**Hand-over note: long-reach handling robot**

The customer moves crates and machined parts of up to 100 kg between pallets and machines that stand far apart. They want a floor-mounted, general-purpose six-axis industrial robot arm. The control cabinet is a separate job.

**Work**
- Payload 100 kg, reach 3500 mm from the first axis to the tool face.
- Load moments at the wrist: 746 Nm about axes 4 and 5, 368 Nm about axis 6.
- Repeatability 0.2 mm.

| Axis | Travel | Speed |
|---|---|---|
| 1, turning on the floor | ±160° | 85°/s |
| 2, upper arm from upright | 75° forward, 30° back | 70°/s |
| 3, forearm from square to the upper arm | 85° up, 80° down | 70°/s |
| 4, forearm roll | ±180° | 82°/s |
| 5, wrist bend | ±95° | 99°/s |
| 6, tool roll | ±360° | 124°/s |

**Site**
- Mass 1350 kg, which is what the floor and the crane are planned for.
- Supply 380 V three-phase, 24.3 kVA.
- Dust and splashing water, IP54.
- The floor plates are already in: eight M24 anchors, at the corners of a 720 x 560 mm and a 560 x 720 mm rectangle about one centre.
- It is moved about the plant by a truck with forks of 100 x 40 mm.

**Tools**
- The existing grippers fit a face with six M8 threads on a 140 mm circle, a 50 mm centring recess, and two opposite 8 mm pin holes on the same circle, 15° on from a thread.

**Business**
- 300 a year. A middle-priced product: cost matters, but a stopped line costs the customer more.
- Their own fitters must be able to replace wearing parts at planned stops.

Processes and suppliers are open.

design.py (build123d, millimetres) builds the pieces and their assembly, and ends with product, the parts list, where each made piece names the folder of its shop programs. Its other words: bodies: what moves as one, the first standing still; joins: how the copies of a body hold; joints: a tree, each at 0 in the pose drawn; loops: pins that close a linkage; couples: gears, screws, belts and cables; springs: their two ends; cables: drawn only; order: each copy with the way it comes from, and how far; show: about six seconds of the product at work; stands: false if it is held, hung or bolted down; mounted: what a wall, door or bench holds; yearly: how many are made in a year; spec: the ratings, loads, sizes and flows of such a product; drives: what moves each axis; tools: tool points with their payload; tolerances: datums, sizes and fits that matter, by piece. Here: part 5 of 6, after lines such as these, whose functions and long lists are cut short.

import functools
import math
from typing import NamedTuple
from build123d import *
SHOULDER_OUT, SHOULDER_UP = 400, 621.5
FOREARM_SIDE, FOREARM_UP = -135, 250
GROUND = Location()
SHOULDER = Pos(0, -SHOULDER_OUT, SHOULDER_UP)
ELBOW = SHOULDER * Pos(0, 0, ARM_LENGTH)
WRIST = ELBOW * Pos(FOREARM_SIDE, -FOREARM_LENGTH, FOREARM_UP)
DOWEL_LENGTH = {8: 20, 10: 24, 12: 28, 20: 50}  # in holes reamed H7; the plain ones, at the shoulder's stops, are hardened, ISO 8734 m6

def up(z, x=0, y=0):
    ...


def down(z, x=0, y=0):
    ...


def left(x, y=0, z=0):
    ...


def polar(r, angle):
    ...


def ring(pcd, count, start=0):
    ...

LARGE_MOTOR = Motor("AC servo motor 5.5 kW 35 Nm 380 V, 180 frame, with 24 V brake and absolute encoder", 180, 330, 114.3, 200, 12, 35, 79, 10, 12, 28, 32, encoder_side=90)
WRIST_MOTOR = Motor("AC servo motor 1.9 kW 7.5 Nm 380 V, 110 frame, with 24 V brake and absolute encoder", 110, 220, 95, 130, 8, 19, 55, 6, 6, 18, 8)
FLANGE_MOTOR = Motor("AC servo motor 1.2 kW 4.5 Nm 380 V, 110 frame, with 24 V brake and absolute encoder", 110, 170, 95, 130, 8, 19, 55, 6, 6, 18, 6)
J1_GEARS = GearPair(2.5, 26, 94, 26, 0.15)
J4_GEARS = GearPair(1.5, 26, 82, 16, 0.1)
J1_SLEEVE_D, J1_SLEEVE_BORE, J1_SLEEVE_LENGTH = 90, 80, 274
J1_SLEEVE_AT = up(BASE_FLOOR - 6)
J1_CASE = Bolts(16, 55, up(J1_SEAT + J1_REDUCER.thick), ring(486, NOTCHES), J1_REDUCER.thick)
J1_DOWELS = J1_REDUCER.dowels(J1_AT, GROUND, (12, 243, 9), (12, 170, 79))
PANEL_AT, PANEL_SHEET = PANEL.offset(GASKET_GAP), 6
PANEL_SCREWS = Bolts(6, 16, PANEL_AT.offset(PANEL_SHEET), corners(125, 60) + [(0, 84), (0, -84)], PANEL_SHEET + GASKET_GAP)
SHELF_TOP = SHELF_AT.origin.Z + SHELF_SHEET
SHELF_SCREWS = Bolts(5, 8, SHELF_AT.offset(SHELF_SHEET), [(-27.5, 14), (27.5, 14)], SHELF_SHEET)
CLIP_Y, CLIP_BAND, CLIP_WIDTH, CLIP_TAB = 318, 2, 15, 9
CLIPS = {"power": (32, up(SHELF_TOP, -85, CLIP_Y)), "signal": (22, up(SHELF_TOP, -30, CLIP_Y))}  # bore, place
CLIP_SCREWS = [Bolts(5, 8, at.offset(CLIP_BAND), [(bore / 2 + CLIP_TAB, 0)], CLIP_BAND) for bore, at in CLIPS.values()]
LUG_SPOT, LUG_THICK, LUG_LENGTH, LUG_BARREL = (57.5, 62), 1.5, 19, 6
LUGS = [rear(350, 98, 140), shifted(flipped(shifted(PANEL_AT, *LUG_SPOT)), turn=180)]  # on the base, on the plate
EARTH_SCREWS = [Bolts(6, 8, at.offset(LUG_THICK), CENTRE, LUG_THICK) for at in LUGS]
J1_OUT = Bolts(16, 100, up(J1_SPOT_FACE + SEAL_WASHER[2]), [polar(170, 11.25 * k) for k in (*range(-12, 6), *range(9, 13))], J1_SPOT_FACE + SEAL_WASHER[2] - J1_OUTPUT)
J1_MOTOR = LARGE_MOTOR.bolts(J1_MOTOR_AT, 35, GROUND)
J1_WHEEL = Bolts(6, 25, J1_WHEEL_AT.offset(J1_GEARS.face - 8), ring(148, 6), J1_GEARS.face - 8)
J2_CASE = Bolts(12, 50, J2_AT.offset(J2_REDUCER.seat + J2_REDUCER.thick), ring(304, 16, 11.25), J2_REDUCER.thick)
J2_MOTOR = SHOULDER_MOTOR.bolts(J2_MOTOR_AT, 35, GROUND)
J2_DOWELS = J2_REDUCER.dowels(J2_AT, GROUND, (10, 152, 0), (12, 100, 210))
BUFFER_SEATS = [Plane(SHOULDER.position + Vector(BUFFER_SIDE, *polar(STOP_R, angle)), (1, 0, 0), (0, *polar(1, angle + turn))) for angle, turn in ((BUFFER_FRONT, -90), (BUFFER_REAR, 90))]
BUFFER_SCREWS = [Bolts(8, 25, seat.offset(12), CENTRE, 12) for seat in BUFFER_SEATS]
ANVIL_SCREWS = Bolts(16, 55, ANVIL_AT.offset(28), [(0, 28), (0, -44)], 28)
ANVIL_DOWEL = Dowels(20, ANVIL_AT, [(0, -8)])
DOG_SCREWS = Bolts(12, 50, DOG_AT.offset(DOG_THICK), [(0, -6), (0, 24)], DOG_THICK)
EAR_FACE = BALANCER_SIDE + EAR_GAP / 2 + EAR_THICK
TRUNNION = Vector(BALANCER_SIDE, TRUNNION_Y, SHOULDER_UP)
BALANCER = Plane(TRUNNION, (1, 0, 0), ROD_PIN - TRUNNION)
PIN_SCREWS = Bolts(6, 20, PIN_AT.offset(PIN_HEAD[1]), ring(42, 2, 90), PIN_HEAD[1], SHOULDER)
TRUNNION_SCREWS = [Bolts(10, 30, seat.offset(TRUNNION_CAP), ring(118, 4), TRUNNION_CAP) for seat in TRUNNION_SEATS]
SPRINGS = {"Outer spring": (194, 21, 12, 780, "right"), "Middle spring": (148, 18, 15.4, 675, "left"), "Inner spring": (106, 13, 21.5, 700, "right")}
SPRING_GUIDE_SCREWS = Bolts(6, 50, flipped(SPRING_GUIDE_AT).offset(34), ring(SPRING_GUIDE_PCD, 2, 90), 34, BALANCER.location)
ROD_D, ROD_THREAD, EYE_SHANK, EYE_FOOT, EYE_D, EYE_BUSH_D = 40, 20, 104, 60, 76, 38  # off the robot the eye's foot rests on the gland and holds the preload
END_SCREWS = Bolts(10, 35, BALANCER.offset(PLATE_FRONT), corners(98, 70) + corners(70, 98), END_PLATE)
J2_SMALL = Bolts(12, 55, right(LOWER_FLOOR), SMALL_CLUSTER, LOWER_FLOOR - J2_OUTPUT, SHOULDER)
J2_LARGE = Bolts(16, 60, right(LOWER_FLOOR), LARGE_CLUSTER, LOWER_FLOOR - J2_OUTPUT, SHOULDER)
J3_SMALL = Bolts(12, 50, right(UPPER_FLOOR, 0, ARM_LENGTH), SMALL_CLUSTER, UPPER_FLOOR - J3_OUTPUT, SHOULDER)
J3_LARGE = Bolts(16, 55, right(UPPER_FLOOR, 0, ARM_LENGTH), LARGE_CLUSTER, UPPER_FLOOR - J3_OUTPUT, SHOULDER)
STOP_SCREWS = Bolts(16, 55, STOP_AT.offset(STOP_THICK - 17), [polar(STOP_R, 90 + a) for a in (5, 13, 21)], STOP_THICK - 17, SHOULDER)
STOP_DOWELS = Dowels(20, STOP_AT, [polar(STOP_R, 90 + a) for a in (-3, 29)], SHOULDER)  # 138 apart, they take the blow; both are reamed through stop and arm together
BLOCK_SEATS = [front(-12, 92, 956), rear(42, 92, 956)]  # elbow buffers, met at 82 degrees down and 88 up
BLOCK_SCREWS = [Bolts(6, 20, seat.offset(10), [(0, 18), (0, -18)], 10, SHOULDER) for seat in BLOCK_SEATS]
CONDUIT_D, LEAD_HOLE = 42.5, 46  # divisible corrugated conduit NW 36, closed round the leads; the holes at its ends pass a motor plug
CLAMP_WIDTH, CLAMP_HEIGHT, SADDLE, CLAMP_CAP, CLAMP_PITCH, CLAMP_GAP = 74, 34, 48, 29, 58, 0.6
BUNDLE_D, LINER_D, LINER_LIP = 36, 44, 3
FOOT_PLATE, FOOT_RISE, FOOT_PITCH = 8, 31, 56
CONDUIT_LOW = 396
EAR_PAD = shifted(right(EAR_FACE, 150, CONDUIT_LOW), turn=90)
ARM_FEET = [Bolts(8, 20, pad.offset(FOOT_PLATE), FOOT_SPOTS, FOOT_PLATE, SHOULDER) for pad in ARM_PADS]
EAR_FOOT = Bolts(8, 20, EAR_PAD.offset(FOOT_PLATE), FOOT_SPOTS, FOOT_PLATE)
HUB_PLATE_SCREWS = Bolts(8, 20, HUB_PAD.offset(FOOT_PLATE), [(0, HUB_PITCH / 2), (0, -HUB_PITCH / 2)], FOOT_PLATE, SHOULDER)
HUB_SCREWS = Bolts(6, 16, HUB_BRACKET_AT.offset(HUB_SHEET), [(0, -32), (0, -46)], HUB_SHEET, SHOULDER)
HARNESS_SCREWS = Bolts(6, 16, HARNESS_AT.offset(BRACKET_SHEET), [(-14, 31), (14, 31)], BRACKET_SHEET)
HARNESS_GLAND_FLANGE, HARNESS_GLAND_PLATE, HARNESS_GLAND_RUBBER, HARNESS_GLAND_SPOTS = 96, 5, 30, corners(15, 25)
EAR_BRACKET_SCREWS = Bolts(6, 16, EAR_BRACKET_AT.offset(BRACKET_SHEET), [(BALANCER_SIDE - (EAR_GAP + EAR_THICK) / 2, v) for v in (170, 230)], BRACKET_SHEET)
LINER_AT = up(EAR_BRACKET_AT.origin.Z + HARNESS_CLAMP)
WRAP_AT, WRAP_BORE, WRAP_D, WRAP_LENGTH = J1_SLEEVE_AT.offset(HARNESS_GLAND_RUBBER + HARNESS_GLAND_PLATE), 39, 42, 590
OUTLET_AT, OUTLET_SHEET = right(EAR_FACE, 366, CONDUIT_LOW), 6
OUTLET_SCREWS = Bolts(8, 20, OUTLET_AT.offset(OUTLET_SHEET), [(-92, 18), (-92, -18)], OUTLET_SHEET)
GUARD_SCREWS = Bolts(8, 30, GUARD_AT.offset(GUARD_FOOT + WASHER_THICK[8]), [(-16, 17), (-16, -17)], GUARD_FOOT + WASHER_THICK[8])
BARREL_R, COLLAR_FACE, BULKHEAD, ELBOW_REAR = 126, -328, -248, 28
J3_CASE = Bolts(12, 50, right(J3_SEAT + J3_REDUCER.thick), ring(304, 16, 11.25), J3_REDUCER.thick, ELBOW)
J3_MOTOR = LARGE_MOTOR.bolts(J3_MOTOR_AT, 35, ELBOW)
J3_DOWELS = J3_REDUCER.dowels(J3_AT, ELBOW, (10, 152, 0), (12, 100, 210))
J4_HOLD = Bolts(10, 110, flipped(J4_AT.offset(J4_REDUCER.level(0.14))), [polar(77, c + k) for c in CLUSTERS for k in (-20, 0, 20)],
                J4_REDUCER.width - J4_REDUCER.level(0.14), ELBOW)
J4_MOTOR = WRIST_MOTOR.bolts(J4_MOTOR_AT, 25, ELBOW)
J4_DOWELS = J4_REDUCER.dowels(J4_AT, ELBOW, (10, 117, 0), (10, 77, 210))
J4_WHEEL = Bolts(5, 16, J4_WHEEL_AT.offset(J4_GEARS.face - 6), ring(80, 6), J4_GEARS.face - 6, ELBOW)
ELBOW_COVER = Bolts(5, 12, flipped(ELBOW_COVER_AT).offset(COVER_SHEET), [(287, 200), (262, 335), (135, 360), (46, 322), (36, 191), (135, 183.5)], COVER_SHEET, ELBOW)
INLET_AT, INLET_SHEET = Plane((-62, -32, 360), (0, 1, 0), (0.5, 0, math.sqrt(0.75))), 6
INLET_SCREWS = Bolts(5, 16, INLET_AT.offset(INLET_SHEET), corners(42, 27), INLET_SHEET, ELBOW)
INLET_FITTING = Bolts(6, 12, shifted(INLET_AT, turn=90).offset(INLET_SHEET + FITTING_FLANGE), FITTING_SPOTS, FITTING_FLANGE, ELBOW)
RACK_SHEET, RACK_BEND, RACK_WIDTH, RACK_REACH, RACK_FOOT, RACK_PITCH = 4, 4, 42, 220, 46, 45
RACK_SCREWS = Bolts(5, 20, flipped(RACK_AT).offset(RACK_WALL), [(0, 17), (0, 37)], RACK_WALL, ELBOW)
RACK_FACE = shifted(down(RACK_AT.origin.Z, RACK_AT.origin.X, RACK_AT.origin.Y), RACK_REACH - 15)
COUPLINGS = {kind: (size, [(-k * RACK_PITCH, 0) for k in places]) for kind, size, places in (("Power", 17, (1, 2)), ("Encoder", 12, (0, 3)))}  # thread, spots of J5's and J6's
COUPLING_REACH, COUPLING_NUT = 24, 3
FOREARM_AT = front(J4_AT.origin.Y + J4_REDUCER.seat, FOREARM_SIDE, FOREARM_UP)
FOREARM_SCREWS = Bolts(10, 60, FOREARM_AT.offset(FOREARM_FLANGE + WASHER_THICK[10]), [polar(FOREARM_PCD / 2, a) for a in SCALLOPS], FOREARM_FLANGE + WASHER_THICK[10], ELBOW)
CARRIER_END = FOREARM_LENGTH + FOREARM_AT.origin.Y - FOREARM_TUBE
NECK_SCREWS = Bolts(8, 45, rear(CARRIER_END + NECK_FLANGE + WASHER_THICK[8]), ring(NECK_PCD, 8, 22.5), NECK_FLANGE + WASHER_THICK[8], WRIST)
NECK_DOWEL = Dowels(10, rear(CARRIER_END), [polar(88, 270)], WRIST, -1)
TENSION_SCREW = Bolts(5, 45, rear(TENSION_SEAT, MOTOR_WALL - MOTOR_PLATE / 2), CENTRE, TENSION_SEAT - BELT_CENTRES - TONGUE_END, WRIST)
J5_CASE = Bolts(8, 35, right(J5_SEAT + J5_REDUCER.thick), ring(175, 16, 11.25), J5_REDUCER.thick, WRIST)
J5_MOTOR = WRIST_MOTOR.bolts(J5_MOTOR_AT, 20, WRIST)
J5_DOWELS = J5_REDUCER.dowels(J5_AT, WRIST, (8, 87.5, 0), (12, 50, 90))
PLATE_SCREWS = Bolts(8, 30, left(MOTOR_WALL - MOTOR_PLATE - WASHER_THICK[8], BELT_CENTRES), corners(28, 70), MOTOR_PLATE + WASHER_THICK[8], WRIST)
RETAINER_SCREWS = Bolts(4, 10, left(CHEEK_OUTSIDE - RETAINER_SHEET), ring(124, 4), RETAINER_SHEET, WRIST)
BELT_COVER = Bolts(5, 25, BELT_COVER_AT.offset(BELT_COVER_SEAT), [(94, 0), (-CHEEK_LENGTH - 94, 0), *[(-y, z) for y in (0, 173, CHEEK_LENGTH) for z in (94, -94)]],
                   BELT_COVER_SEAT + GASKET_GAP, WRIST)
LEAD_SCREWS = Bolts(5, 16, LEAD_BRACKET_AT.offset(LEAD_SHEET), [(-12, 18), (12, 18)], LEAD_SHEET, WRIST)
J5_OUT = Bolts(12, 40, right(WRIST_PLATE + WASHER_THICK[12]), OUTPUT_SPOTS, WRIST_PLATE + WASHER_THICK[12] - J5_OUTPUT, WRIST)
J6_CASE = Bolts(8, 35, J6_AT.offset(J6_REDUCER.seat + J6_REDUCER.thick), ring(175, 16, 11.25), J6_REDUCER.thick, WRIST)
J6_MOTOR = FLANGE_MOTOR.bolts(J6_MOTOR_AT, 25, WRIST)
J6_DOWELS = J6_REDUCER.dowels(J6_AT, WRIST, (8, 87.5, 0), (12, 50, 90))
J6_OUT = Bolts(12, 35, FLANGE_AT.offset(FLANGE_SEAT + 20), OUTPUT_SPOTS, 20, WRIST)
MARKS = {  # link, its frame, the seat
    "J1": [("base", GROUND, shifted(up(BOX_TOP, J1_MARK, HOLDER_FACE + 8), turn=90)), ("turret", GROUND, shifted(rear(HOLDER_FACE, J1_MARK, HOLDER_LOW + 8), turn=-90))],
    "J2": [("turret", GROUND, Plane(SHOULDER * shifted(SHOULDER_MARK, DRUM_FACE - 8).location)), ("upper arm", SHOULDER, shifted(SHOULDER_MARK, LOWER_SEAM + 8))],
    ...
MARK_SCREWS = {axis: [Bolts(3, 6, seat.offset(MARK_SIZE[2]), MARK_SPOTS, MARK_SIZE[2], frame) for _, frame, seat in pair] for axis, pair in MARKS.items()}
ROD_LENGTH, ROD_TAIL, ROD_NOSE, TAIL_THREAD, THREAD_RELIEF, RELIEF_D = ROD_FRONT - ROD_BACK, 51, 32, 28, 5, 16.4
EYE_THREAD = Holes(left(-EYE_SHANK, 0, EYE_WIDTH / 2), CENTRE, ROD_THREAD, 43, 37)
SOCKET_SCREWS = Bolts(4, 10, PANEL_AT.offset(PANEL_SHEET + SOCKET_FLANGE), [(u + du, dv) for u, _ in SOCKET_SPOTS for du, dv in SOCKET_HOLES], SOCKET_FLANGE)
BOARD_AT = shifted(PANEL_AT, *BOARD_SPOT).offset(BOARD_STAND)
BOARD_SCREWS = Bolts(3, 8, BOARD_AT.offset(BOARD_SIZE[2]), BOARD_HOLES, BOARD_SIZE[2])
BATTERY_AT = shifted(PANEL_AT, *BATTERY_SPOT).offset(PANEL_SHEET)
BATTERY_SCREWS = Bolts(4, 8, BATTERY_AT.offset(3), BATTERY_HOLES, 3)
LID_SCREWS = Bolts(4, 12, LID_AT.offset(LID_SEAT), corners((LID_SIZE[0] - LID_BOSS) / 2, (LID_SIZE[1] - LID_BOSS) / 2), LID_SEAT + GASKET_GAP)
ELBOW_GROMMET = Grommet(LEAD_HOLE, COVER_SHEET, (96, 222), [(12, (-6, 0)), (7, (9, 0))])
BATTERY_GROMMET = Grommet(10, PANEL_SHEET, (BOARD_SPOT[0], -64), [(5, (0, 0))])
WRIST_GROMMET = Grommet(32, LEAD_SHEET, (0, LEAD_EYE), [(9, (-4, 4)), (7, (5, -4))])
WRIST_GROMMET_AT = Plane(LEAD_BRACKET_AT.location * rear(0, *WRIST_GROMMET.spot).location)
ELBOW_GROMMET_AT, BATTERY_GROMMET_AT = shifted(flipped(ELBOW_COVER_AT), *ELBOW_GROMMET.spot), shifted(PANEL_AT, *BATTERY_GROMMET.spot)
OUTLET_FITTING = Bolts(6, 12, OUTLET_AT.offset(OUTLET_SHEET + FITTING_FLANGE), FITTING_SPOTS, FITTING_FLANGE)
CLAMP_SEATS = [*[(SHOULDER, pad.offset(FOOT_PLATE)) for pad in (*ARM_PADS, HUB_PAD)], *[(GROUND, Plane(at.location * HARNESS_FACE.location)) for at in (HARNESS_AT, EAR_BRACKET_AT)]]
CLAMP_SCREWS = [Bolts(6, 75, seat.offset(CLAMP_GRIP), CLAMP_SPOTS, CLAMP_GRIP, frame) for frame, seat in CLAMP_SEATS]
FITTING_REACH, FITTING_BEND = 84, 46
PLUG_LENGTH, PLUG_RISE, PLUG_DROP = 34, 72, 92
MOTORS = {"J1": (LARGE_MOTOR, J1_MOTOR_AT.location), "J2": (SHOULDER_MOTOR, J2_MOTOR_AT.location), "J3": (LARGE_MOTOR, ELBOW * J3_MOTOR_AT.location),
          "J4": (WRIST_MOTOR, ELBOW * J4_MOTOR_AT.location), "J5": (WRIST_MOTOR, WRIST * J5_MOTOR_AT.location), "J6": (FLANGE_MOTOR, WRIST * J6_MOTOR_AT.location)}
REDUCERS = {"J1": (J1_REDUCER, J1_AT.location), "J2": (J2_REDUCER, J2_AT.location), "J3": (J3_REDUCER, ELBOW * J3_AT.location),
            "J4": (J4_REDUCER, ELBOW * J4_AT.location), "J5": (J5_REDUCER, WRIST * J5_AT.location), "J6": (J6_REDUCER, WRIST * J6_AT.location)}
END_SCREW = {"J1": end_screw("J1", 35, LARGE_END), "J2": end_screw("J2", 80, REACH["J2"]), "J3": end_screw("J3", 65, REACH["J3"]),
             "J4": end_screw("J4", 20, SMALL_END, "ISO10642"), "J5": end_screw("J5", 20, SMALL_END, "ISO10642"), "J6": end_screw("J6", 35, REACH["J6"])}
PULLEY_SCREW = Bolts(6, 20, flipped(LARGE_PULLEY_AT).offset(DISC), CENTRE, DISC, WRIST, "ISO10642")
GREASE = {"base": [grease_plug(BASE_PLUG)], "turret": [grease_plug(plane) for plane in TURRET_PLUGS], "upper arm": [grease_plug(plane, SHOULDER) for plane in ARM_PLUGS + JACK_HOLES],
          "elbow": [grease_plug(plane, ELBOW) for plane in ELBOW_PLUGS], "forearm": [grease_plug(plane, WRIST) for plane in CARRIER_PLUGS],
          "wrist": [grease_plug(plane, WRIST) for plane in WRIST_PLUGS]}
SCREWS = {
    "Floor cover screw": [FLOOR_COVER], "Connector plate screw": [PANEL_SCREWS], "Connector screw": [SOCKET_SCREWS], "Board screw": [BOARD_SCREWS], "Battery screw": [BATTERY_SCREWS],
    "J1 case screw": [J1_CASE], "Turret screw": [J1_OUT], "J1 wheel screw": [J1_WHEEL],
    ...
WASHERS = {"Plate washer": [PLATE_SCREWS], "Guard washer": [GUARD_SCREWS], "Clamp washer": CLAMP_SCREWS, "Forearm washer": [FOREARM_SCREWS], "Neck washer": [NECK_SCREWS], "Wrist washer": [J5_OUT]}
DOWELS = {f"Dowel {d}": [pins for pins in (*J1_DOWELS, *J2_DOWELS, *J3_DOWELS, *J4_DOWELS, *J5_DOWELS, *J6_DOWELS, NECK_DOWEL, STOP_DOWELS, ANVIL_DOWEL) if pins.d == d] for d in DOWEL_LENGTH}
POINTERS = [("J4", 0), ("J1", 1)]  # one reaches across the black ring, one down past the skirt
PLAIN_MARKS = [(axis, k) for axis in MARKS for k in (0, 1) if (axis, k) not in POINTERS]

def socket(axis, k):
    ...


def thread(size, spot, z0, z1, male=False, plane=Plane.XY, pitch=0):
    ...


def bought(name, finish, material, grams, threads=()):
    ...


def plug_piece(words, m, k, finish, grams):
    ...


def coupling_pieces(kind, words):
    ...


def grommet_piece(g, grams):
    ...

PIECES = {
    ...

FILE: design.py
    "Battery pack": bought("lithium encoder battery pack 3.6 V 5.2 Ah in its holder, with protection and lead", "black plastic", "ABS", 70),
    "Large plug": plug_piece("600 V 46 A", LARGE_MOTOR, 0, "black plastic", 70), "Elbow plug": plug_piece("600 V 46 A, green", LARGE_MOTOR, 0, "#1f7a66 plastic", 70),
    "Small plug": plug_piece("600 V 20 A", WRIST_MOTOR, 0, "black plastic", 35), "Angled plug": plug_piece("600 V 20 A, angled", FLANGE_MOTOR, 0, "black plastic", 90),
    "Encoder plug": plug_piece("8 poles, screened, 60 V 2 A", WRIST_MOTOR, 1, "black plastic", 30),
    "Angled encoder plug": plug_piece("8 poles, screened, 60 V 2 A, angled", FLANGE_MOTOR, 1, "black plastic", 70),
    **coupling_pieces("Power", "5 poles and earth, 630 V 20 A, IP67 at both ends"), **coupling_pieces("Encoder", "8 poles, screened, 30 V 2 A, IP67 at both ends"),
    "Grommet": grommet_piece(ELBOW_GROMMET, 13), "Wrist grommet": grommet_piece(WRIST_GROMMET, 6), "Battery grommet": grommet_piece(BATTERY_GROMMET, 1),
    "Harness liner": bought(f"slit rubber clamp insert {BUNDLE_D} x {LINER_D}, with lips", "black rubber", "rubber EPDM", 26),
    "Harness gland": bought(f"split expanding cable gland {J1_SLEEVE_BORE} x {BUNDLE_D}, rubber between two stainless plates, with flange and four screws", "black rubber", "rubber NBR", 560),
    "Harness wrap": {**bought(f"polyethylene spiral cable wrap {WRAP_BORE} x {WRAP_D}, cut to length", "black plastic", "HDPE", 105), "flexible": True},
    "Conduit ring": bought(f"hinged sliding holder on a foot for {CONDUIT_D} mm conduit", "black plastic", "PA6", 130),
    "Elbow fitting": bought(f"hinged, flanged 90 degree conduit fitting for {CONDUIT_D} mm conduit", "black plastic", "PA6", 130),
    "Straight fitting": bought(f"hinged, flanged straight conduit fitting for {CONDUIT_D} mm conduit", "black plastic", "PA6", 70),
    # Cap screws are of class 12.9 with zinc flake. Screws, the piston nut and the rod's thread are set with threadlocker, plugs and sleeves with sealant
    **{name: {"bought": f"{first.standard} M{first.size}x{first.length}", "finish": "zinc steel"} for name, (first, *_) in SCREWS.items()},
}
PIECES["Piston rod"]["threads"] = [thread(ROD_THREAD, (0, 0), -ROD_TAIL, TAIL_THREAD - ROD_TAIL, True), thread(ROD_THREAD, (0, 0), ROD_LENGTH + THREAD_RELIEF, ROD_LENGTH + ROD_NOSE, True)]
PIECES["Rod eye"]["threads"] = [thread(ROD_THREAD, (0, 0), 0, -EYE_THREAD.tapped, plane=EYE_THREAD.plane)]


# ---- Copies, by name
def copies(name, *numbers):
    return [f"{name}-{n}" for n in numbers]


def one(*names):
    return [f"{name}-1" for name in names]


def copies_of(table, sets):
    names = []
    for name, listed in table.items():
        owners = [owner for owner in listed for _ in owner.spots]
        names += [f"{name}-{n}" for n, owner in enumerate(owners, 1) if any(owner is wanted for wanted in sets)]
    return names


def fixed_by(*sets):
    return copies_of(SCREWS, sets)


def washers_of(*sets):
    return copies_of(WASHERS, sets)


def pinned_by(*sets):
    return copies_of(DOWELS, sets)


def mark_name(axis, k):
    return f"Zero pointer-{POINTERS.index((axis, k)) + 1}" if (axis, k) in POINTERS else f"Zero mark-{PLAIN_MARKS.index((axis, k)) + 1}"


def marks_on(link):
    return [name for axis, pair in MARKS.items() for k in (0, 1) if pair[k][0] == link for name in (mark_name(axis, k), *fixed_by(MARK_SCREWS[axis][k]))]


MOTOR_COPY = {"J1": ("Large", 1), "J2": ("Shoulder", 1), "J3": ("Large", 2), "J4": ("Wrist", 1), "J5": ("Wrist", 2), "J6": ("Flange", 1)}
PLUGS = {"J1": one("Large plug", "Encoder plug"), "J2": ["Large plug-2", "Encoder plug-2"], "J3": ["Elbow plug-1", "Encoder plug-3"],
         "J4": ["Small plug-1", "Encoder plug-4"], "J5": ["Small plug-2", "Encoder plug-5"], "J6": one("Angled plug", "Angled encoder plug")}


def motor_part(axis, part):
    return "{} motor {part}-{}".format(*MOTOR_COPY[axis], part=part)


def motor_body(axis):
    kind, n = MOTOR_COPY[axis]
    return [motor_part(axis, part) for part in ("stator", "brake", "encoder")] + copies(f"{kind} motor bearing", 2 * n - 1, 2 * n)


def case_side(axis):
    return one(f"{axis} reducer case", f"{axis} output seal", f"{axis} spigot O-ring") + copies(f"{axis} main bearing", 1, 2)


def carrier_side(axis):
    return one(f"{axis} reducer carrier", f"{axis} cycloid discs", f"{axis} face O-ring") + copies(f"{axis} crankshaft", *range(1, REDUCERS[axis][0].cranks + 1))


def clamps(*numbers):
    sets = [CLAMP_SCREWS[n - 1] for n in numbers]
    return copies("Clamp saddle", *numbers) + copies("Clamp cap", *numbers) + washers_of(*sets) + fixed_by(*sets)


SEAL_WASHERS = copies("Seal washer", *range(1, len(J1_OUT.spots) + 1))
RACK_SOCKETS, RACK_NUTS, RACK_PLUGS = [[name for kind in COUPLINGS for name in copies(f"{kind} {part}", 1, 2)] for part in ("coupling", "coupling nut", "coupling plug")]
BODIES = {
    "base": one("Base"),

    "turret": [*one("Turret", "J1 dog", "Buffer block", "J1 gear bearing outer", "J1 centre bearing outer", "J1 sleeve seal", "Harness bracket", "Ear bracket", "Harness liner", "Outlet plate", "Elbow fitting", "Conduit ring", "Conduit guard"),
               *carrier_side("J1"), *case_side("J2"), *motor_body("J1"), *motor_body("J2"), *copies("Large motor O-ring", 1, 2), *copies("Shoulder buffer", 1, 2), *copies("Trunnion pin", 1, 2),
               *PLUGS["J1"], *PLUGS["J2"], *clamps(4, 5), *washers_of(GUARD_SCREWS), *SEAL_WASHERS, *pinned_by(J1_DOWELS[1], J2_DOWELS[0], ANVIL_DOWEL), *marks_on("turret"),
               *fixed_by(J1_OUT, J1_MOTOR, J2_MOTOR, J2_CASE, DOG_SCREWS, ANVIL_SCREWS, *BUFFER_SCREWS, *TRUNNION_SCREWS, EAR_FOOT, OUTLET_SCREWS, OUTLET_FITTING, HARNESS_SCREWS, EAR_BRACKET_SCREWS, GUARD_SCREWS, *GREASE["turret"])],
    "J1 gear": [*one("J1 centre gear", "J1 wheel", "J1 gear bearing inner", "J1 centre bearing inner"), *fixed_by(J1_WHEEL)],
    "J1 rotor": [motor_part("J1", "rotor"), *one("J1 pinion", "Large end disc"), *fixed_by(END_SCREW["J1"])],
    "J2 rotor": [motor_part("J2", "rotor"), "J2 input gear-1", *fixed_by(END_SCREW["J2"])],
    "upper arm": [*one("Upper arm", "Shoulder stop", "Rod pin", "Hub bracket", "Hub plate"), *copies("Elbow buffer", 1, 2), *carrier_side("J2"), *carrier_side("J3"),
                  *copies("Clamp foot", 1, 2), *clamps(1, 2, 3), *pinned_by(J2_DOWELS[1], J3_DOWELS[1], STOP_DOWELS), *marks_on("upper arm"),
                  *fixed_by(J2_SMALL, J2_LARGE, J3_SMALL, J3_LARGE, STOP_SCREWS, *BLOCK_SCREWS, PIN_SCREWS, HUB_SCREWS, HUB_PLATE_SCREWS, *ARM_FEET, *GREASE["upper arm"])],
    "balancer": [*one("Balancer shell", "Balancer cap", "Breather", "Balancer flange", "Balancer plate", "Rod gland", "Guide bush", "Rod wiper", *SPRINGS),
                 *copies("Trunnion boss", 1, 2), *copies("Trunnion bush", 1, 2), *fixed_by(END_SCREWS)],
    "balancer rod": [*one("Piston rod", "Piston", "Spring guide", "Guide band", "Piston nut", "Rod eye", "Eye bush"), *fixed_by(SPRING_GUIDE_SCREWS)],
    "elbow": [*one("Elbow housing", "Elbow cover", "Grommet", "Coupling rack", "J4 gear bearing outer", "J4 centre bearing outer", "J4 sleeve seal", "Inlet plate", "Straight fitting", "Small motor O-ring"),
              "Large motor O-ring-3", *case_side("J3"), *carrier_side("J4"), *motor_body("J3"), *motor_body("J4"), *PLUGS["J3"], *PLUGS["J4"], *RACK_SOCKETS, *RACK_NUTS, *RACK_PLUGS,
              *pinned_by(J3_DOWELS[0], J4_DOWELS[1]), *marks_on("elbow"),
              *fixed_by(J3_CASE, J3_MOTOR, J4_HOLD, J4_MOTOR, ELBOW_COVER, RACK_SCREWS, INLET_SCREWS, INLET_FITTING, *GREASE["elbow"])],
    "J3 rotor": [motor_part("J3", "rotor"), "J3 input gear-1", *fixed_by(END_SCREW["J3"])],
    "J4 gear": [*one("J4 centre gear", "J4 wheel", "J4 gear bearing inner", "J4 centre bearing inner"), *fixed_by(J4_WHEEL)],
    "J4 rotor": [motor_part("J4", "rotor"), *one("J4 pinion", "Small end disc"), *fixed_by(END_SCREW["J4"])],
    "forearm": [*one("Forearm tube", "J4 sleeve", "Wrist carrier", "Belt cover", "Motor plate", "Belt", "Bearing retainer", "Lead bracket", "Wrist grommet"), *copies("J5 shaft bearing outer", 1, 2),
                *one("Belt gasket", "J5 shaft seal"), *washers_of(PLATE_SCREWS, FOREARM_SCREWS, NECK_SCREWS), *case_side("J4"), *case_side("J5"), *motor_body("J5"), *PLUGS["J5"],
                *pinned_by(J4_DOWELS[0], NECK_DOWEL, J5_DOWELS[0]), *marks_on("forearm"),
                *fixed_by(FOREARM_SCREWS, NECK_SCREWS, J5_CASE, J5_MOTOR, PLATE_SCREWS, TENSION_SCREW, RETAINER_SCREWS, BELT_COVER, LEAD_SCREWS, *GREASE["forearm"])],
    "J5 rotor": [motor_part("J5", "rotor"), *one("Motor pulley", "Pulley flange"), *fixed_by(END_SCREW["J5"])],
    "J5 shaft": [*one("J5 input gear", "Reducer pulley", "Key"), "Small end disc-2", *copies("J5 shaft bearing inner", 1, 2), *fixed_by(PULLEY_SCREW)],
    "wrist": ["Wrist housing-1", "Small motor O-ring-2", *carrier_side("J5"), *case_side("J6"), *motor_body("J6"), *PLUGS["J6"], *washers_of(J5_OUT),
              *pinned_by(J5_DOWELS[1], J6_DOWELS[0]), *marks_on("wrist"), *fixed_by(J5_OUT, J6_CASE, J6_MOTOR, *GREASE["wrist"])],
    "J6 rotor": [motor_part("J6", "rotor"), "J6 input gear-1", *fixed_by(END_SCREW["J6"])],
    "flange": ["Tool flange-1", *carrier_side("J6"), *pinned_by(J6_DOWELS[1]), *marks_on("flange"), *fixed_by(J6_OUT)],
}


# ---- Joints and drives
def hinge(name, on, moves, at, axis, *ends):
    return {"name": name, "type": "hinge", "on": on, "moves": moves, "at": list(at), "axis": list(axis), **({"range": list(ends)} if ends else {})}


def spindle(name, on, at):
    return hinge(name, on, name, at.position, Plane(at).z_dir)


X, AHEAD, Z = (1, 0, 0), (0, -1, 0), (0, 0, 1)
JOINTS = [
    hinge("J1", "base", "turret", GROUND.position, Z, -160, 160),
    hinge("J2", "turret", "upper arm", SHOULDER.position, X, -30, 75),
    hinge("J3", "upper arm", "elbow", ELBOW.position, X, -85, 80),
    hinge("J4", "elbow", "forearm", WRIST.position, AHEAD, -180, 180),
    hinge("J5", "forearm", "wrist", WRIST.position, X, -95, 95),
    hinge("J6", "wrist", "flange", WRIST.position, AHEAD, -360, 360),
    spindle("J1 gear", "turret", REDUCERS["J1"][1]), spindle("J4 gear", "elbow", REDUCERS["J4"][1]), spindle("J5 shaft", "forearm", REDUCERS["J5"][1]),
    *[spindle(f"{axis} rotor", on, MOTORS[axis][1]) for axis, on in zip(MOTORS, ("turret", "turret", "elbow", "elbow", "forearm", "wrist"))],
    hinge("balancer swing", "turret", "balancer", TRUNNION, X),
    {"name": "balancer stroke", "type": "slide", "on": "balancer", "moves": "balancer rod", "at": list(TRUNNION), "axis": list(BALANCER.z_dir), "range": [-3, 218]},
]


def reduction(axis, follower, gear, sign, output="crankshaft"):
    return {"follows": follower, "drive": axis, "ratio": sign * REDUCERS[axis][0].ratio, "between": one(f"{axis} {gear}", f"{axis} {output}"), "unit": True}


def spur_stage(axis, gears, sign):
    return {"follows": f"{axis} rotor", "drive": f"{axis} gear", "ratio": sign * gears.wheel / gears.pinion, "between": one(f"{axis} pinion", f"{axis} wheel")}


COUPLES = [
    reduction("J1", "J1 gear", "centre gear", -1), spur_stage("J1", J1_GEARS, 1),
    reduction("J2", "J2 rotor", "input gear", 1),
    reduction("J3", "J3 rotor", "input gear", -1),
    reduction("J4", "J4 gear", "centre gear", -1, "reducer case"), spur_stage("J4", J4_GEARS, 1),
    reduction("J5", "J5 shaft", "input gear", 1), {"follows": "J5 rotor", "drive": "J5 shaft", "between": one("Motor pulley", "Reducer pulley"), "belt": "Belt-1"},
    reduction("J6", "J6 rotor", "input gear", 1),
]
# At the joint: the lesser of the reducer's rating and the motor's torque x ratio x 0.8; N m, N m, degrees a second.
# With 100 kg at the wrist's full moment and the forearm level, J3 holds 4.1 kN m and J4's bearings 3.0. On J2 the load is up to 10.3 kN m;
# the balancer pulls with 11 kN upright and 29 kN at full reach, and leaves the drive 4.89 kN m at most, loaded or empty.
RATINGS = {"J1": (3950, 9850, 85), "J2": (4900, 12250, 70), "J3": (4780, 9310, 70), "J4": (900, 2450, 82), "J5": (784, 1960, 99), "J6": (375, 1030, 124)}


# ---- Cables
def way(body, frame, *points):
    """Points (x, y, z, heading) in a link's frame."""
    return [[body, list(frame.position + Vector(x, y, z)), list(Vector(heading).normalized())] for x, y, z, heading in points]


def into_plug(body, axis, k):
    mouth = Plane(socket(axis, k) * (left(-PLUG_DROP, 0, PLUG_RISE) if axis == "J6" else up(PLUG_LENGTH)).location)
    return [[body, list(mouth.origin), list(-mouth.z_dir)]]


def cable(d, *ways, finish="black rubber"):
    return {"d": d, "finish": finish, "through": [point for points in ways for point in points]}


BACK, DOWN, LEFT = (0, 1, 0), (0, 0, -1), (-1, 0, 0)
CONNECTOR_BACK = PANEL_AT.origin.Y + PANEL_SHEET - 16
EARTH = "#7a9a20 plastic"
LINER_ENDS, ARCH_R = [LINER_AT.offset(side * (CLAMP_HEIGHT / 2 + LINER_LIP)) for side in (-1, 1)], 80


class Lead(NamedTuple):
    """Its diameter, and its place across the bundle in the base's clip, from the gland to the clamp over J1, and in the conduit."""
    d: int
    clip: tuple
    clamp: tuple
    conduit: tuple = ()


LEADS = {
    "power": {"J1": Lead(12, (-8.6, -4.3), (2, -11.5)), "J2": Lead(12, (2.4, -9.3), (-2.5, -0.3)), "J3": Lead(12, (9.6, 0.4), (-0.4, 11.7), (7.9, 4.1)),
              "J4": Lead(9, (4.9, 10), (-10.8, 7.5), (-2, 10.3)), "J5": Lead(9, (-9.2, 6.3), (-8.5, -10), (7.3, -7.6)), "J6": Lead(9, (-0.7, 2.8), (-13.1, -1.4), (-2.6, -1.1))},
    "signal": {axis: Lead(7, spot, *places) for spot, (axis, places) in zip(ring(14.4, 6), {
        "J1": [(11.2, -8.7)], "J5": [(14, -2.1), (-0.8, -11.6)], "J4": [(13.3, 4.9), (-9.9, 6.2)], "J3": [(9.2, 10.8), (-7.9, -8.5)], "J6": [(6.2, 4.3), (-11.6, -1.5)], "J2": [(6.7, -2.8)]}.items())},
}


def along(body, spot, *stations):
    """A lead at its place across a bundle that passes through these planes."""
    return [[body, list(plane.from_local_coords(spot)), list(plane.z_dir)] for plane in stations]


def station(x, y, z, bearing, climb=0):
    return Plane((x, y, z), polar(1, bearing + 90), (*polar(math.cos(math.radians(climb)), bearing), math.sin(math.radians(climb))))


def arch(bearing, *angles):
    """Stations along a bow that rises from the lined clamp and falls toward the bearing."""
    centre = Rot(0, 0, bearing) * Pos(ARCH_R, 0)
    return [Plane(LINER_ENDS[1].location * centre * Rot(0, angle, 0) * centre.inverse()) for angle in angles]


def through_base(kind, axis):
    """From a connector's insert through its clip, round a loop that lets the plate come out 200, through the gland and up J1's axis to the lined clamp."""
    (bore, at), lead, side = CLIPS[kind], LEADS[kind][axis], -1 if kind == "power" else 1
    x, level, inward = at.origin.X, SHELF_TOP + CLIP_BAND + bore / 2, 90 + 90 * side
    return (along("base", lead.clip, station(x, CONNECTOR_BACK, 78, 270), *[station(x, CLIP_Y + end, level, 270) for end in (CLIP_WIDTH / 2, -CLIP_WIDTH / 2)],
                  station(x + 55 * side, 180, 45, 270 + 45 * side), station(228 * side, 65, 32, 270), station(165 * side, 0, 30, inward), station(58 * side, 0, 25, inward))
            + along("base", lead.clamp, J1_SLEEVE_AT.offset(-HARNESS_GLAND_PLATE), WRAP_AT) + along("turret", lead.clamp, *LINER_ENDS))


def to_front(kind, axis):
    """Over to the room between the J1 motor and the shoulder."""
    return through_base(kind, axis) + along("turret", LEADS[kind][axis].clamp, *arch(270, 60, 120))


def into_lug(n):
    return [["base", list(LUGS[n].from_local_coords((LUG_LENGTH, 0, LUG_BARREL / 2))), list(-LUGS[n].x_dir)]]


def wrist_loop(side, y):
    """Slack for J5's whole swing."""
    return way("forearm", WRIST, (side + 8, 255, 55, (0.1, -1, 0.1)), (side + 28, 182, 10, (0.3, 0, -1)), (side + 62, 212, -80, (0.2, 0, -1))) + way("wrist", WRIST, (135, y, -155, AHEAD))


def to_conduit(kind, axis):
    """Over to the rear, down between the J1 motor and the inner ear, and round through the elbow fitting."""
    lead, out = LEADS[kind][axis], OUTLET_AT.origin
    return (through_base(kind, axis) + along("turret", lead.clamp, *arch(114, 60, 120, 180), down(530, -65, 150))
            + along("turret", lead.conduit, station(-45, 290, 410, 90, -15), station(30, out.Y, out.Z, 0), station(CONDUIT_SIDE - FITTING_BEND, out.Y, out.Z, 0), station(CONDUIT_SIDE, out.Y - FITTING_BEND, out.Z, 270)))


def from_inlet(kind, axis):
    return [["elbow", list(ELBOW.position + INLET_AT.from_local_coords((*LEADS[kind][axis].conduit, w))), list(-INLET_AT.z_dir)] for w in (26, 2)]


def through_grommet(body, frame, at, g, k, way_out):
    """way_out: 1 if the lead runs along the plane's z."""
    return [[body, list(frame.position + at.from_local_coords((*g.leads[k][1], w))), list(at.z_dir * way_out)] for w in (-3, g.sheet + 3)[::way_out]]


def at_coupling(kind, k, reach):
    return along("elbow", COUPLINGS[kind][1][k], Plane(ELBOW * RACK_FACE.offset(reach).location))


def to_rack(kind, k):
    """Under the box's roof, and down into its plug."""
    turn = {"Power": [(-84, -12, 329, (-1, 0.3, -0.2)), (-111, -36, 333, (-1, 0.4, 0))], "Encoder": [(-70, -21, 325, (-0.5, 0.9, -1)), (-100, -44, 321, (-1, 0.2, -0.1))]}[kind][k]
    return way("elbow", ELBOW, turn) + at_coupling(kind, k, -RACK_SHEET - COUPLING_NUT - PLUG_LENGTH)


def through_forearm(kind, k, u, v):
    """From its coupling along the box's floor, past the J4 motor, through the J4 sleeve and along the tube, free to twist."""
    floor = {"Power": [[(-132, -26, 197, (-0.5, -1, -0.2)), (-118, -120, 227, (-0.4, -1, 0.2))], [(-155, -33, 194, (0.3, -1, -0.2)), (-114, -125, 240, (0.3, -1, 0.2))]],
             "Encoder": [[(-91, -42, 195, (-0.4, -1, 0)), (-130, -142, 221, (-0.2, -1, 0.3))], [(-185, -37, 192, (0.7, -1, -0.1)), (-148, -120, 214, (0.2, -1, 0.4))]]}[kind][k]
    return (at_coupling(kind, k, COUPLING_REACH) + way("elbow", ELBOW, *floor, (FOREARM_SIDE + u, BULKHEAD + 6, FOREARM_UP + v, AHEAD))
            + way("forearm", ELBOW, (FOREARM_SIDE + u, FOREARM_AT.origin.Y - 70, FOREARM_UP + v, AHEAD)) + way("forearm", WRIST, (u, CARRIER_END + 20, v, AHEAD)))


def clamp_point(n):
    frame, seat = CLAMP_SEATS[n - 1]
    return (frame * seat.offset(SADDLE).location).position


CONDUIT_SIDE = EAR_FACE + FOOT_PLATE + SADDLE
CONDUIT = cable(CONDUIT_D,
                way("turret", GROUND, (CONDUIT_SIDE, OUTLET_AT.origin.Y - FITTING_REACH + 30, CONDUIT_LOW, AHEAD), (CONDUIT_SIDE, EAR_PAD.origin.Y, CONDUIT_LOW, AHEAD), (402, -120, 388, (0.12, -1, 0)),
                    (428, -300, 448, (0.1, -0.75, 0.65))),
                way("upper arm", GROUND, (432, -SHOULDER_OUT, 680, Z), (*clamp_point(1), Z), (*clamp_point(2), Z), (402, -SHOULDER_OUT, 1670, (-0.2, 0, 1)), (*clamp_point(3), (-0.19, 0, 1))),
                way("elbow", ELBOW, (272, 0, 470, (-0.35, 0, 1)), (150, 0, 604, LEFT), (43, -10, 535, (-0.7, -0.15, -1))),
                [["elbow", list(ELBOW.position + INLET_AT.from_local_coords((0, 0, w))), list(-INLET_AT.z_dir)] for w in (66, 26)], finish="#2a2c30 plastic")

# Electrics. The six servo drives, the brake relays and the stop chain, which cuts the drives and drops the brakes, stand in the controller's cabinet.
#   380 V three-phase, one drive a motor, through the power connector: J1 16 A (40 peak), J2 21 A (39), J3 16 A (32), J4, J5 6 A (16), J6 4 A (11)
#   24 V, 6 A, one relay a brake: a pair in each motor's power cable
#   In the power connector the phases of J1 to J3 take the nine 40 A contacts; of the twenty 16 A ones, the phases of J4 to J6 take nine, the brakes' feeds six, and their returns, crimped in pairs, three
#   5 V, 1.2 A, from the drives, through the signal connector: each motor's encoder cable, with its serial pair and the winding's thermistor
#   3.6 V, 0.6 mA: from the battery pack over the battery board, with its fuse, and through the plate to the signal connector, where it joins the six encoder cables
#   Earth: from the power connector to a lug on the base and one on the connector plate, and by a core in each power cable to its motor and that motor's link
# All twelve motor and encoder leads are robot torsion cable, rated +/-360 degrees a metre for 5 million cycles: cores in PTFE tape, a spiral screen, a low-friction PUR jacket.
CABLES = [
    cable(3, way("base", GROUND, (*BATTERY_AT.from_local_coords((0, 36, 22)), BACK), (*BOARD_AT.from_local_coords((-24, 36, 26)), (-1, -0.4, 0)), (*BOARD_AT.from_local_coords((-12.5, 36, 8)), AHEAD))),
    cable(5, way("base", GROUND, (*BOARD_AT.from_local_coords((0, -34, 8)), BACK), (*BOARD_AT.from_local_coords((0, -49, 24)), DOWN)), through_grommet("base", GROUND, BATTERY_GROMMET_AT, BATTERY_GROMMET, 0, -1),
          way("base", GROUND, (20, 356, 85, (-0.3, 0, 1)), (-30, CONNECTOR_BACK, 126, BACK))),
    cable(4, way("base", GROUND, (-92, CONNECTOR_BACK, 112, AHEAD), (-40, 310, 140, X), (20, 305, 90, (1, 0.3, -0.3)), (52, 335, 112, (-0.1, 0.5, 1))), into_lug(0), finish=EARTH),
    cable(4, way("base", GROUND, (-88, CONNECTOR_BACK, 128, AHEAD), (-108, 340, 158, (-0.3, 0.4, 1))), into_lug(1), finish=EARTH),
    # J1 and J2, power and encoder
    cable(12, to_front("power", "J1"), way("turret", GROUND, (-30, -155, 710, (-0.5, -0.4, -1)), (-112, -200, 596, (-0.6, 0, -1))), into_plug("turret", "J1", 0)),
    cable(7, to_front("signal", "J1"), way("turret", GROUND, (-20, -130, 695, (-0.7, 0.1, -1)), (-200, -150, 650, (-1, 0.1, 0)), (-335, -55, 637, BACK)), into_plug("turret", "J1", 1)),
    cable(12, to_front("power", "J2"), way("turret", GROUND, (-75, -175, 750, (-1, -0.2, -0.8)), (-240, -195, 645, (-1, -0.2, -0.5))), into_plug("turret", "J2", 0)),
    cable(7, to_front("signal", "J2"), way("turret", GROUND, (-60, -188, 765, (-1, -0.2, -0.6)), (-360, -200, 655, (-1, -0.3, -0.4))), into_plug("turret", "J2", 1)),
    *[cable(LEADS[kind][axis].d, to_conduit(kind, axis)) for kind in LEADS for axis in ("J3", "J4", "J5", "J6")],
    CONDUIT,
    cable(12, from_inlet("power", "J3"), way("elbow", ELBOW, (-84, -35, 267, (0, 0.1, -1))), through_grommet("elbow", ELBOW, ELBOW_GROMMET_AT, ELBOW_GROMMET, 0, 1),
          way("elbow", ELBOW, (-150, 150, 100, (0, 0.3, -1)), (-167, 72, -188, (-0.4, -0.7, -1)), (-225, 23, -230, (-1, -0.5, 0.2))), into_plug("elbow", "J3", 0)),
    cable(7, from_inlet("signal", "J3"), way("elbow", ELBOW, (-85, -47, 281, (-0.4, 0, -1))), through_grommet("elbow", ELBOW, ELBOW_GROMMET_AT, ELBOW_GROMMET, 1, 1),
          way("elbow", ELBOW, (-250, 170, 130, (-1, 0.4, -0.8))), into_plug("elbow", "J3", 1)),
    cable(9, from_inlet("power", "J4"), way("elbow", ELBOW, (-103, -32, 316, (-0.3, -0.3, -1)), (-76, -98, 257, (-0.4, -1, -0.3))), into_plug("elbow", "J4", 0)),
    cable(7, from_inlet("signal", "J4"), way("elbow", ELBOW, (-88, -61, 311, (0.1, -0.3, -1))), into_plug("elbow", "J4", 1)),
    *[cable(LEADS[kind][axis].d, from_inlet(kind, axis), to_rack(coupling, k)) for kind, coupling in zip(LEADS, COUPLINGS) for k, axis in enumerate(("J5", "J6"))],
    cable(9, through_forearm("Power", 0, 6, -6), into_plug("forearm", "J5", 0)),
    cable(7, through_forearm("Encoder", 0, -6, -6), into_plug("forearm", "J5", 1)),
    cable(9, through_forearm("Power", 1, 6, 6), through_grommet("forearm", WRIST, WRIST_GROMMET_AT, WRIST_GROMMET, 0, 1), wrist_loop(62, 80), into_plug("wrist", "J6", 0)),
    cable(7, through_forearm("Encoder", 1, -6, 6), through_grommet("forearm", WRIST, WRIST_GROMMET_AT, WRIST_GROMMET, 1, 1), wrist_loop(74, 115), into_plug("wrist", "J6", 1)),
]


# ---- Order of assembly
def put(names, side, travel):
    return {"put": names, "from": list(side), "travel": travel}


def withdraw(names, *moves):
    """Straight moves, from the place outward."""
    return {"put": names, "path": [list(move) for move in moves]}


def heading(bolts):
    return Plane(bolts.frame * bolts.plane.location).z_dir


def tighten(*sets):
    """Washers first, where a set has them."""
    return [put(names, heading(bolts), bolts.length + 2) for bolts in sets for names in (washers_of(bolts), fixed_by(bolts)) if names]


def tighten_from_outside(bolts):
    """Each washer and screw is laid into its scallop from the side."""
    return [withdraw([name], heading(bolts) * lift, (place.position - (bolts.frame * bolts.plane.location).position) * 2)
            for names, lift in ((washers_of(bolts), 28), (fixed_by(bolts), bolts.length + 2)) for name, place in zip(names, bolts.places())]


def pin(pins, side):
    return put(pinned_by(pins), side, DOWEL_LENGTH[pins.d] + 2)


def fit_marks(*which):
    return [step for axis, k in which for step in (put([mark_name(axis, k)], heading(MARK_SCREWS[axis][k]), 8), *tighten(MARK_SCREWS[axis][k]))]


def group(name, *steps):
    return {"group": name, "steps": list(steps)}


def whole_reducer(axis, *more):
    return case_side(axis) + carrier_side(axis) + one(*more)


def hollow_reducer(axis):
    return whole_reducer(axis, f"{axis} centre gear", f"{axis} centre bearing inner", f"{axis} centre bearing outer")


def motor_group(axis, o_ring, *on_shaft):
    """The motor with what is keyed to its shaft."""
    out = Plane(MOTORS[axis][1]).z_dir
    return group(f"{axis} motor", {"put": [*motor_body(axis), motor_part(axis, "rotor")]}, put([o_ring], out, 90), *[put([name], out, 90) for name in on_shaft], *tighten(END_SCREW[axis]))


def plug_in(*axes):
    return [put([name], Plane(socket(axis, k)).z_dir, 14) for axis in axes for k, name in enumerate(PLUGS[axis])]


def clamp_steps(n):
    frame, seat = CLAMP_SEATS[n - 1]
    return [put(copies(half, n), seat.z_dir, 30) for half in ("Clamp saddle", "Clamp cap")] + tighten(CLAMP_SCREWS[n - 1])


ROD_OUT = BALANCER.z_dir
ORDER = [
    # The bare base is turned over for its sleeve. It is then bolted by its feet to a raised stand, and stays open underneath until the leads are in.
    {"put": one("Base")}, put(one("J1 sleeve"), DOWN, 370), *fit_marks(("J1", 0)),
    pin(J1_DOWELS[0], Z), put(hollow_reducer("J1"), Z, 260), *tighten(J1_CASE), put(one("J1 wheel"), Z, 90), *tighten(J1_WHEEL),
    put(one("J1 gear bearing inner", "J1 gear bearing outer"), Z, 50),
    # Each diamond pin is pressed into its casting first, with its lands turned round the axis; its head then slides into the reducer.
    group("turret", {"put": one("Turret")}, pin(J1_DOWELS[1], DOWN), put(one("J1 dog"), BACK, 50), *tighten(DOG_SCREWS), *fit_marks(("J1", 1), ("J2", 0))),
    put(["@turret"], Z, 180), put(SEAL_WASHERS, Z, 10), *tighten(J1_OUT), put(one("J1 sleeve seal"), Z, 30),
    put(one("Harness bracket"), Z, 20), *tighten(HARNESS_SCREWS),
    motor_group("J1", "Large motor O-ring-1", "J1 pinion-1", "Large end disc-1"), put(["@J1 motor"], Z, 120), *tighten(J1_MOTOR),
    pin(J2_DOWELS[0], X), put(whole_reducer("J2"), X, 80), *tighten(J2_CASE),
    motor_group("J2", "Large motor O-ring-2", "J2 input gear-1"), put(["@J2 motor"], LEFT, 170), *tighten(J2_MOTOR),
    pin(ANVIL_DOWEL, BACK), put(one("Buffer block"), BACK, 30), *tighten(ANVIL_SCREWS),
    *[put(copies("Shoulder buffer", n), seat.z_dir, 20) for n, seat in enumerate(BUFFER_SEATS, 1)], *tighten(*BUFFER_SCREWS),
    group("upper arm", {"put": one("Upper arm")}, pin(J2_DOWELS[1], LEFT), pin(J3_DOWELS[1], LEFT)), put(["@upper arm"], X, 110), *tighten(J2_SMALL, J2_LARGE), *fit_marks(("J2", 1), ("J3", 0)),
    pin(STOP_DOWELS, LEFT), put(one("Shoulder stop"), LEFT, 30), *tighten(STOP_SCREWS),

    *[put(copies("Elbow buffer", n), seat.z_dir, 20) for n, seat in enumerate(BLOCK_SEATS, 1)], *tighten(*BLOCK_SCREWS),

    # The springs and their guide are greased. The pack is closed under a press, against 11 kN, until the piston nut is on.
    group("piston", {"put": one("Piston")}, put(one("Spring guide"), ROD_OUT, 20), *tighten(SPRING_GUIDE_SCREWS)),
    group("gland", {"put": one("Rod gland")}, put(one("Guide bush"), -ROD_OUT, 40), put(one("Rod wiper"), ROD_OUT, 15)),
    group("spring pack", {"put": one("Balancer plate")}, put(["@gland"], ROD_OUT, 40), put(one("Piston rod"), -ROD_OUT, 120), put(one("Rod eye"), ROD_OUT, 40), put(one("Eye bush"), X, 40),
          *[put(one(name), -ROD_OUT, 640) for name in reversed(SPRINGS)], put(["@piston"], -ROD_OUT, 360), put(one("Piston nut"), -ROD_OUT, 30),
          {"put": one("Guide band"), "in_place": "wound"}),
    group("balancer", {"put": one("Balancer shell")}, put(one("Balancer cap"), -ROD_OUT, 20), put(one("Balancer flange"), ROD_OUT, 20),
          put(["Trunnion boss-1"], X, 20), put(["Trunnion boss-2"], LEFT, 20), put(["Trunnion bush-1"], X, 25), put(["Trunnion bush-2"], LEFT, 25),
          put(["@spring pack"], ROD_OUT, 620), *tighten(END_SCREWS)),
    put(["@balancer"], -ROD_OUT, 700), put(["Trunnion pin-1"], X, 70), put(["Trunnion pin-2"], LEFT, 70), *tighten(*TRUNNION_SCREWS),
    put(one("Rod pin"), X, 90), *tighten(PIN_SCREWS), put(one("Breather"), -ROD_OUT, 15),

    group("J4 reducer", {"put": hollow_reducer("J4")}, put(one("J4 wheel"), BACK, 50), *tighten(J4_WHEEL), put(one("J4 gear bearing inner", "J4 gear bearing outer"), BACK, 20)),
    motor_group("J3", "Large motor O-ring-3", "J3 input gear-1"), motor_group("J4", "Small motor O-ring-1", "J4 pinion-1", "Small end disc-1"),
    group("elbow", {"put": one("Elbow housing")}, pin(J3_DOWELS[0], X), pin(J4_DOWELS[1], AHEAD), put(whole_reducer("J3"), X, 100), *tighten(J3_CASE), put(["@J3 motor"], LEFT, 200), *tighten(J3_MOTOR),
          put(["@J4 reducer"], AHEAD, 80), *tighten(J4_HOLD), put(one("J4 sleeve seal"), BACK, 290), put(["@J4 motor"], BACK, 350), *tighten(J4_MOTOR), *fit_marks(("J3", 1))),
    put(["@elbow"], LEFT, 80), *tighten(J3_SMALL, J3_LARGE),
    group("forearm", {"put": one("Forearm tube")}, put(one("J4 sleeve"), BACK, 70), pin(J4_DOWELS[0], BACK), pin(NECK_DOWEL, AHEAD)), put(["@forearm"], AHEAD, 200), *tighten(FOREARM_SCREWS), *fit_marks(("J4", 0), ("J4", 1)),

    group("J5 motor", {"put": [*motor_body("J5"), motor_part("J5", "rotor")]}, put(one("Motor plate"), LEFT, 70), *tighten(J5_MOTOR)),
    motor_group("J6", "Small motor O-ring-2", "J6 input gear-1"),
    group("wrist housing", {"put": one("Wrist housing")}, pin(J5_DOWELS[1], LEFT), pin(J6_DOWELS[0], AHEAD)), group("tool flange", {"put": one("Tool flange")}, pin(J6_DOWELS[1], BACK)),
    group("wrist", {"put": one("Wrist carrier")}, put(one("Lead bracket"), X, 90), withdraw(fixed_by(LEAD_SCREWS), (0, 0, 20), (120, 0, 0)), put(one("Wrist grommet"), AHEAD, 10),
          pin(J5_DOWELS[0], X), put(whole_reducer("J5", "J5 input gear"), X, 130), *tighten(J5_CASE), put(one("J5 shaft seal"), LEFT, 60),
          *[put([f"J5 shaft bearing {race}-{n}" for race in ("inner", "outer")], LEFT, 55) for n in (2, 1)], put(one("Key"), BACK, 10), put(one("Bearing retainer"), LEFT, 30),
          *tighten(RETAINER_SCREWS), put(one("Reducer pulley"), LEFT, 30), put(["Small end disc-2"], LEFT, 10), *tighten(PULLEY_SCREW),
          # The belt goes on slack; the tension screw draws the motor back, and only then are its plate's screws tightened.
          put(["@J5 motor"], LEFT, 280), put(one("Motor pulley"), LEFT, 60), put(one("Belt"), LEFT, 30), put(one("Pulley flange"), LEFT, 10), *tighten(END_SCREW["J5"], TENSION_SCREW, PLATE_SCREWS),
          put(one("Belt gasket"), LEFT, 30), put(one("Belt cover"), LEFT, 45), *tighten(BELT_COVER),
          put(["@wrist housing"], X, 30), *tighten(J5_OUT), put(whole_reducer("J6"), AHEAD, 50), *tighten(J6_CASE),
          withdraw(["@J6 motor"], (0, 100, 0), (260, 0, 0)), withdraw(fixed_by(J6_MOTOR), (0, 190, 0), (300, 0, 0)), put(["@tool flange"], AHEAD, 60), *tighten(J6_OUT),
          *fit_marks(*[(axis, k) for axis in ("J5", "J6") for k in (0, 1)])),
    put(["@wrist"], AHEAD, 20), *tighten_from_outside(NECK_SCREWS),

    # The leads come with their plugs on. They go in at the connector box and are handed up the bare J1 sleeve from below, the largest plug first;
    # gland, wrap, clamps, liner, conduit, fittings and grommets close round them afterwards. The wrist's four are drawn back through J4, couplings first.
    put(one("Earth lug"), BACK, 60), *tighten(EARTH_SCREWS[0]),
    group("panel", {"put": one("Connector plate")}, put(copies("Stand-off", 1, 2, 3, 4), AHEAD, 15), put(one("Power connector", "Signal connector"), BACK, 25), *tighten(SOCKET_SCREWS),
          put(["Cable shelf-1", "Earth lug-2"], AHEAD, 10), *tighten(SHELF_SCREWS, EARTH_SCREWS[1]), put(one("Power clip", "Signal clip"), Z, 40), *tighten(*CLIP_SCREWS),
          put(one("Battery grommet", "Battery board", "Battery pack"), BACK, 20), *tighten(BOARD_SCREWS, BATTERY_SCREWS)),
    put(one("Panel gasket"), BACK, 10), put(["@panel"], BACK, 110), *tighten(PANEL_SCREWS), put(one("Battery gasket"), BACK, 30), put(one("Battery cover"), BACK, 30), *tighten(LID_SCREWS),
    *plug_in("J1", "J2", "J4", "J6"), *[withdraw([name], (0, 30, 0), (250, 0, 0)) for name in PLUGS["J5"]],
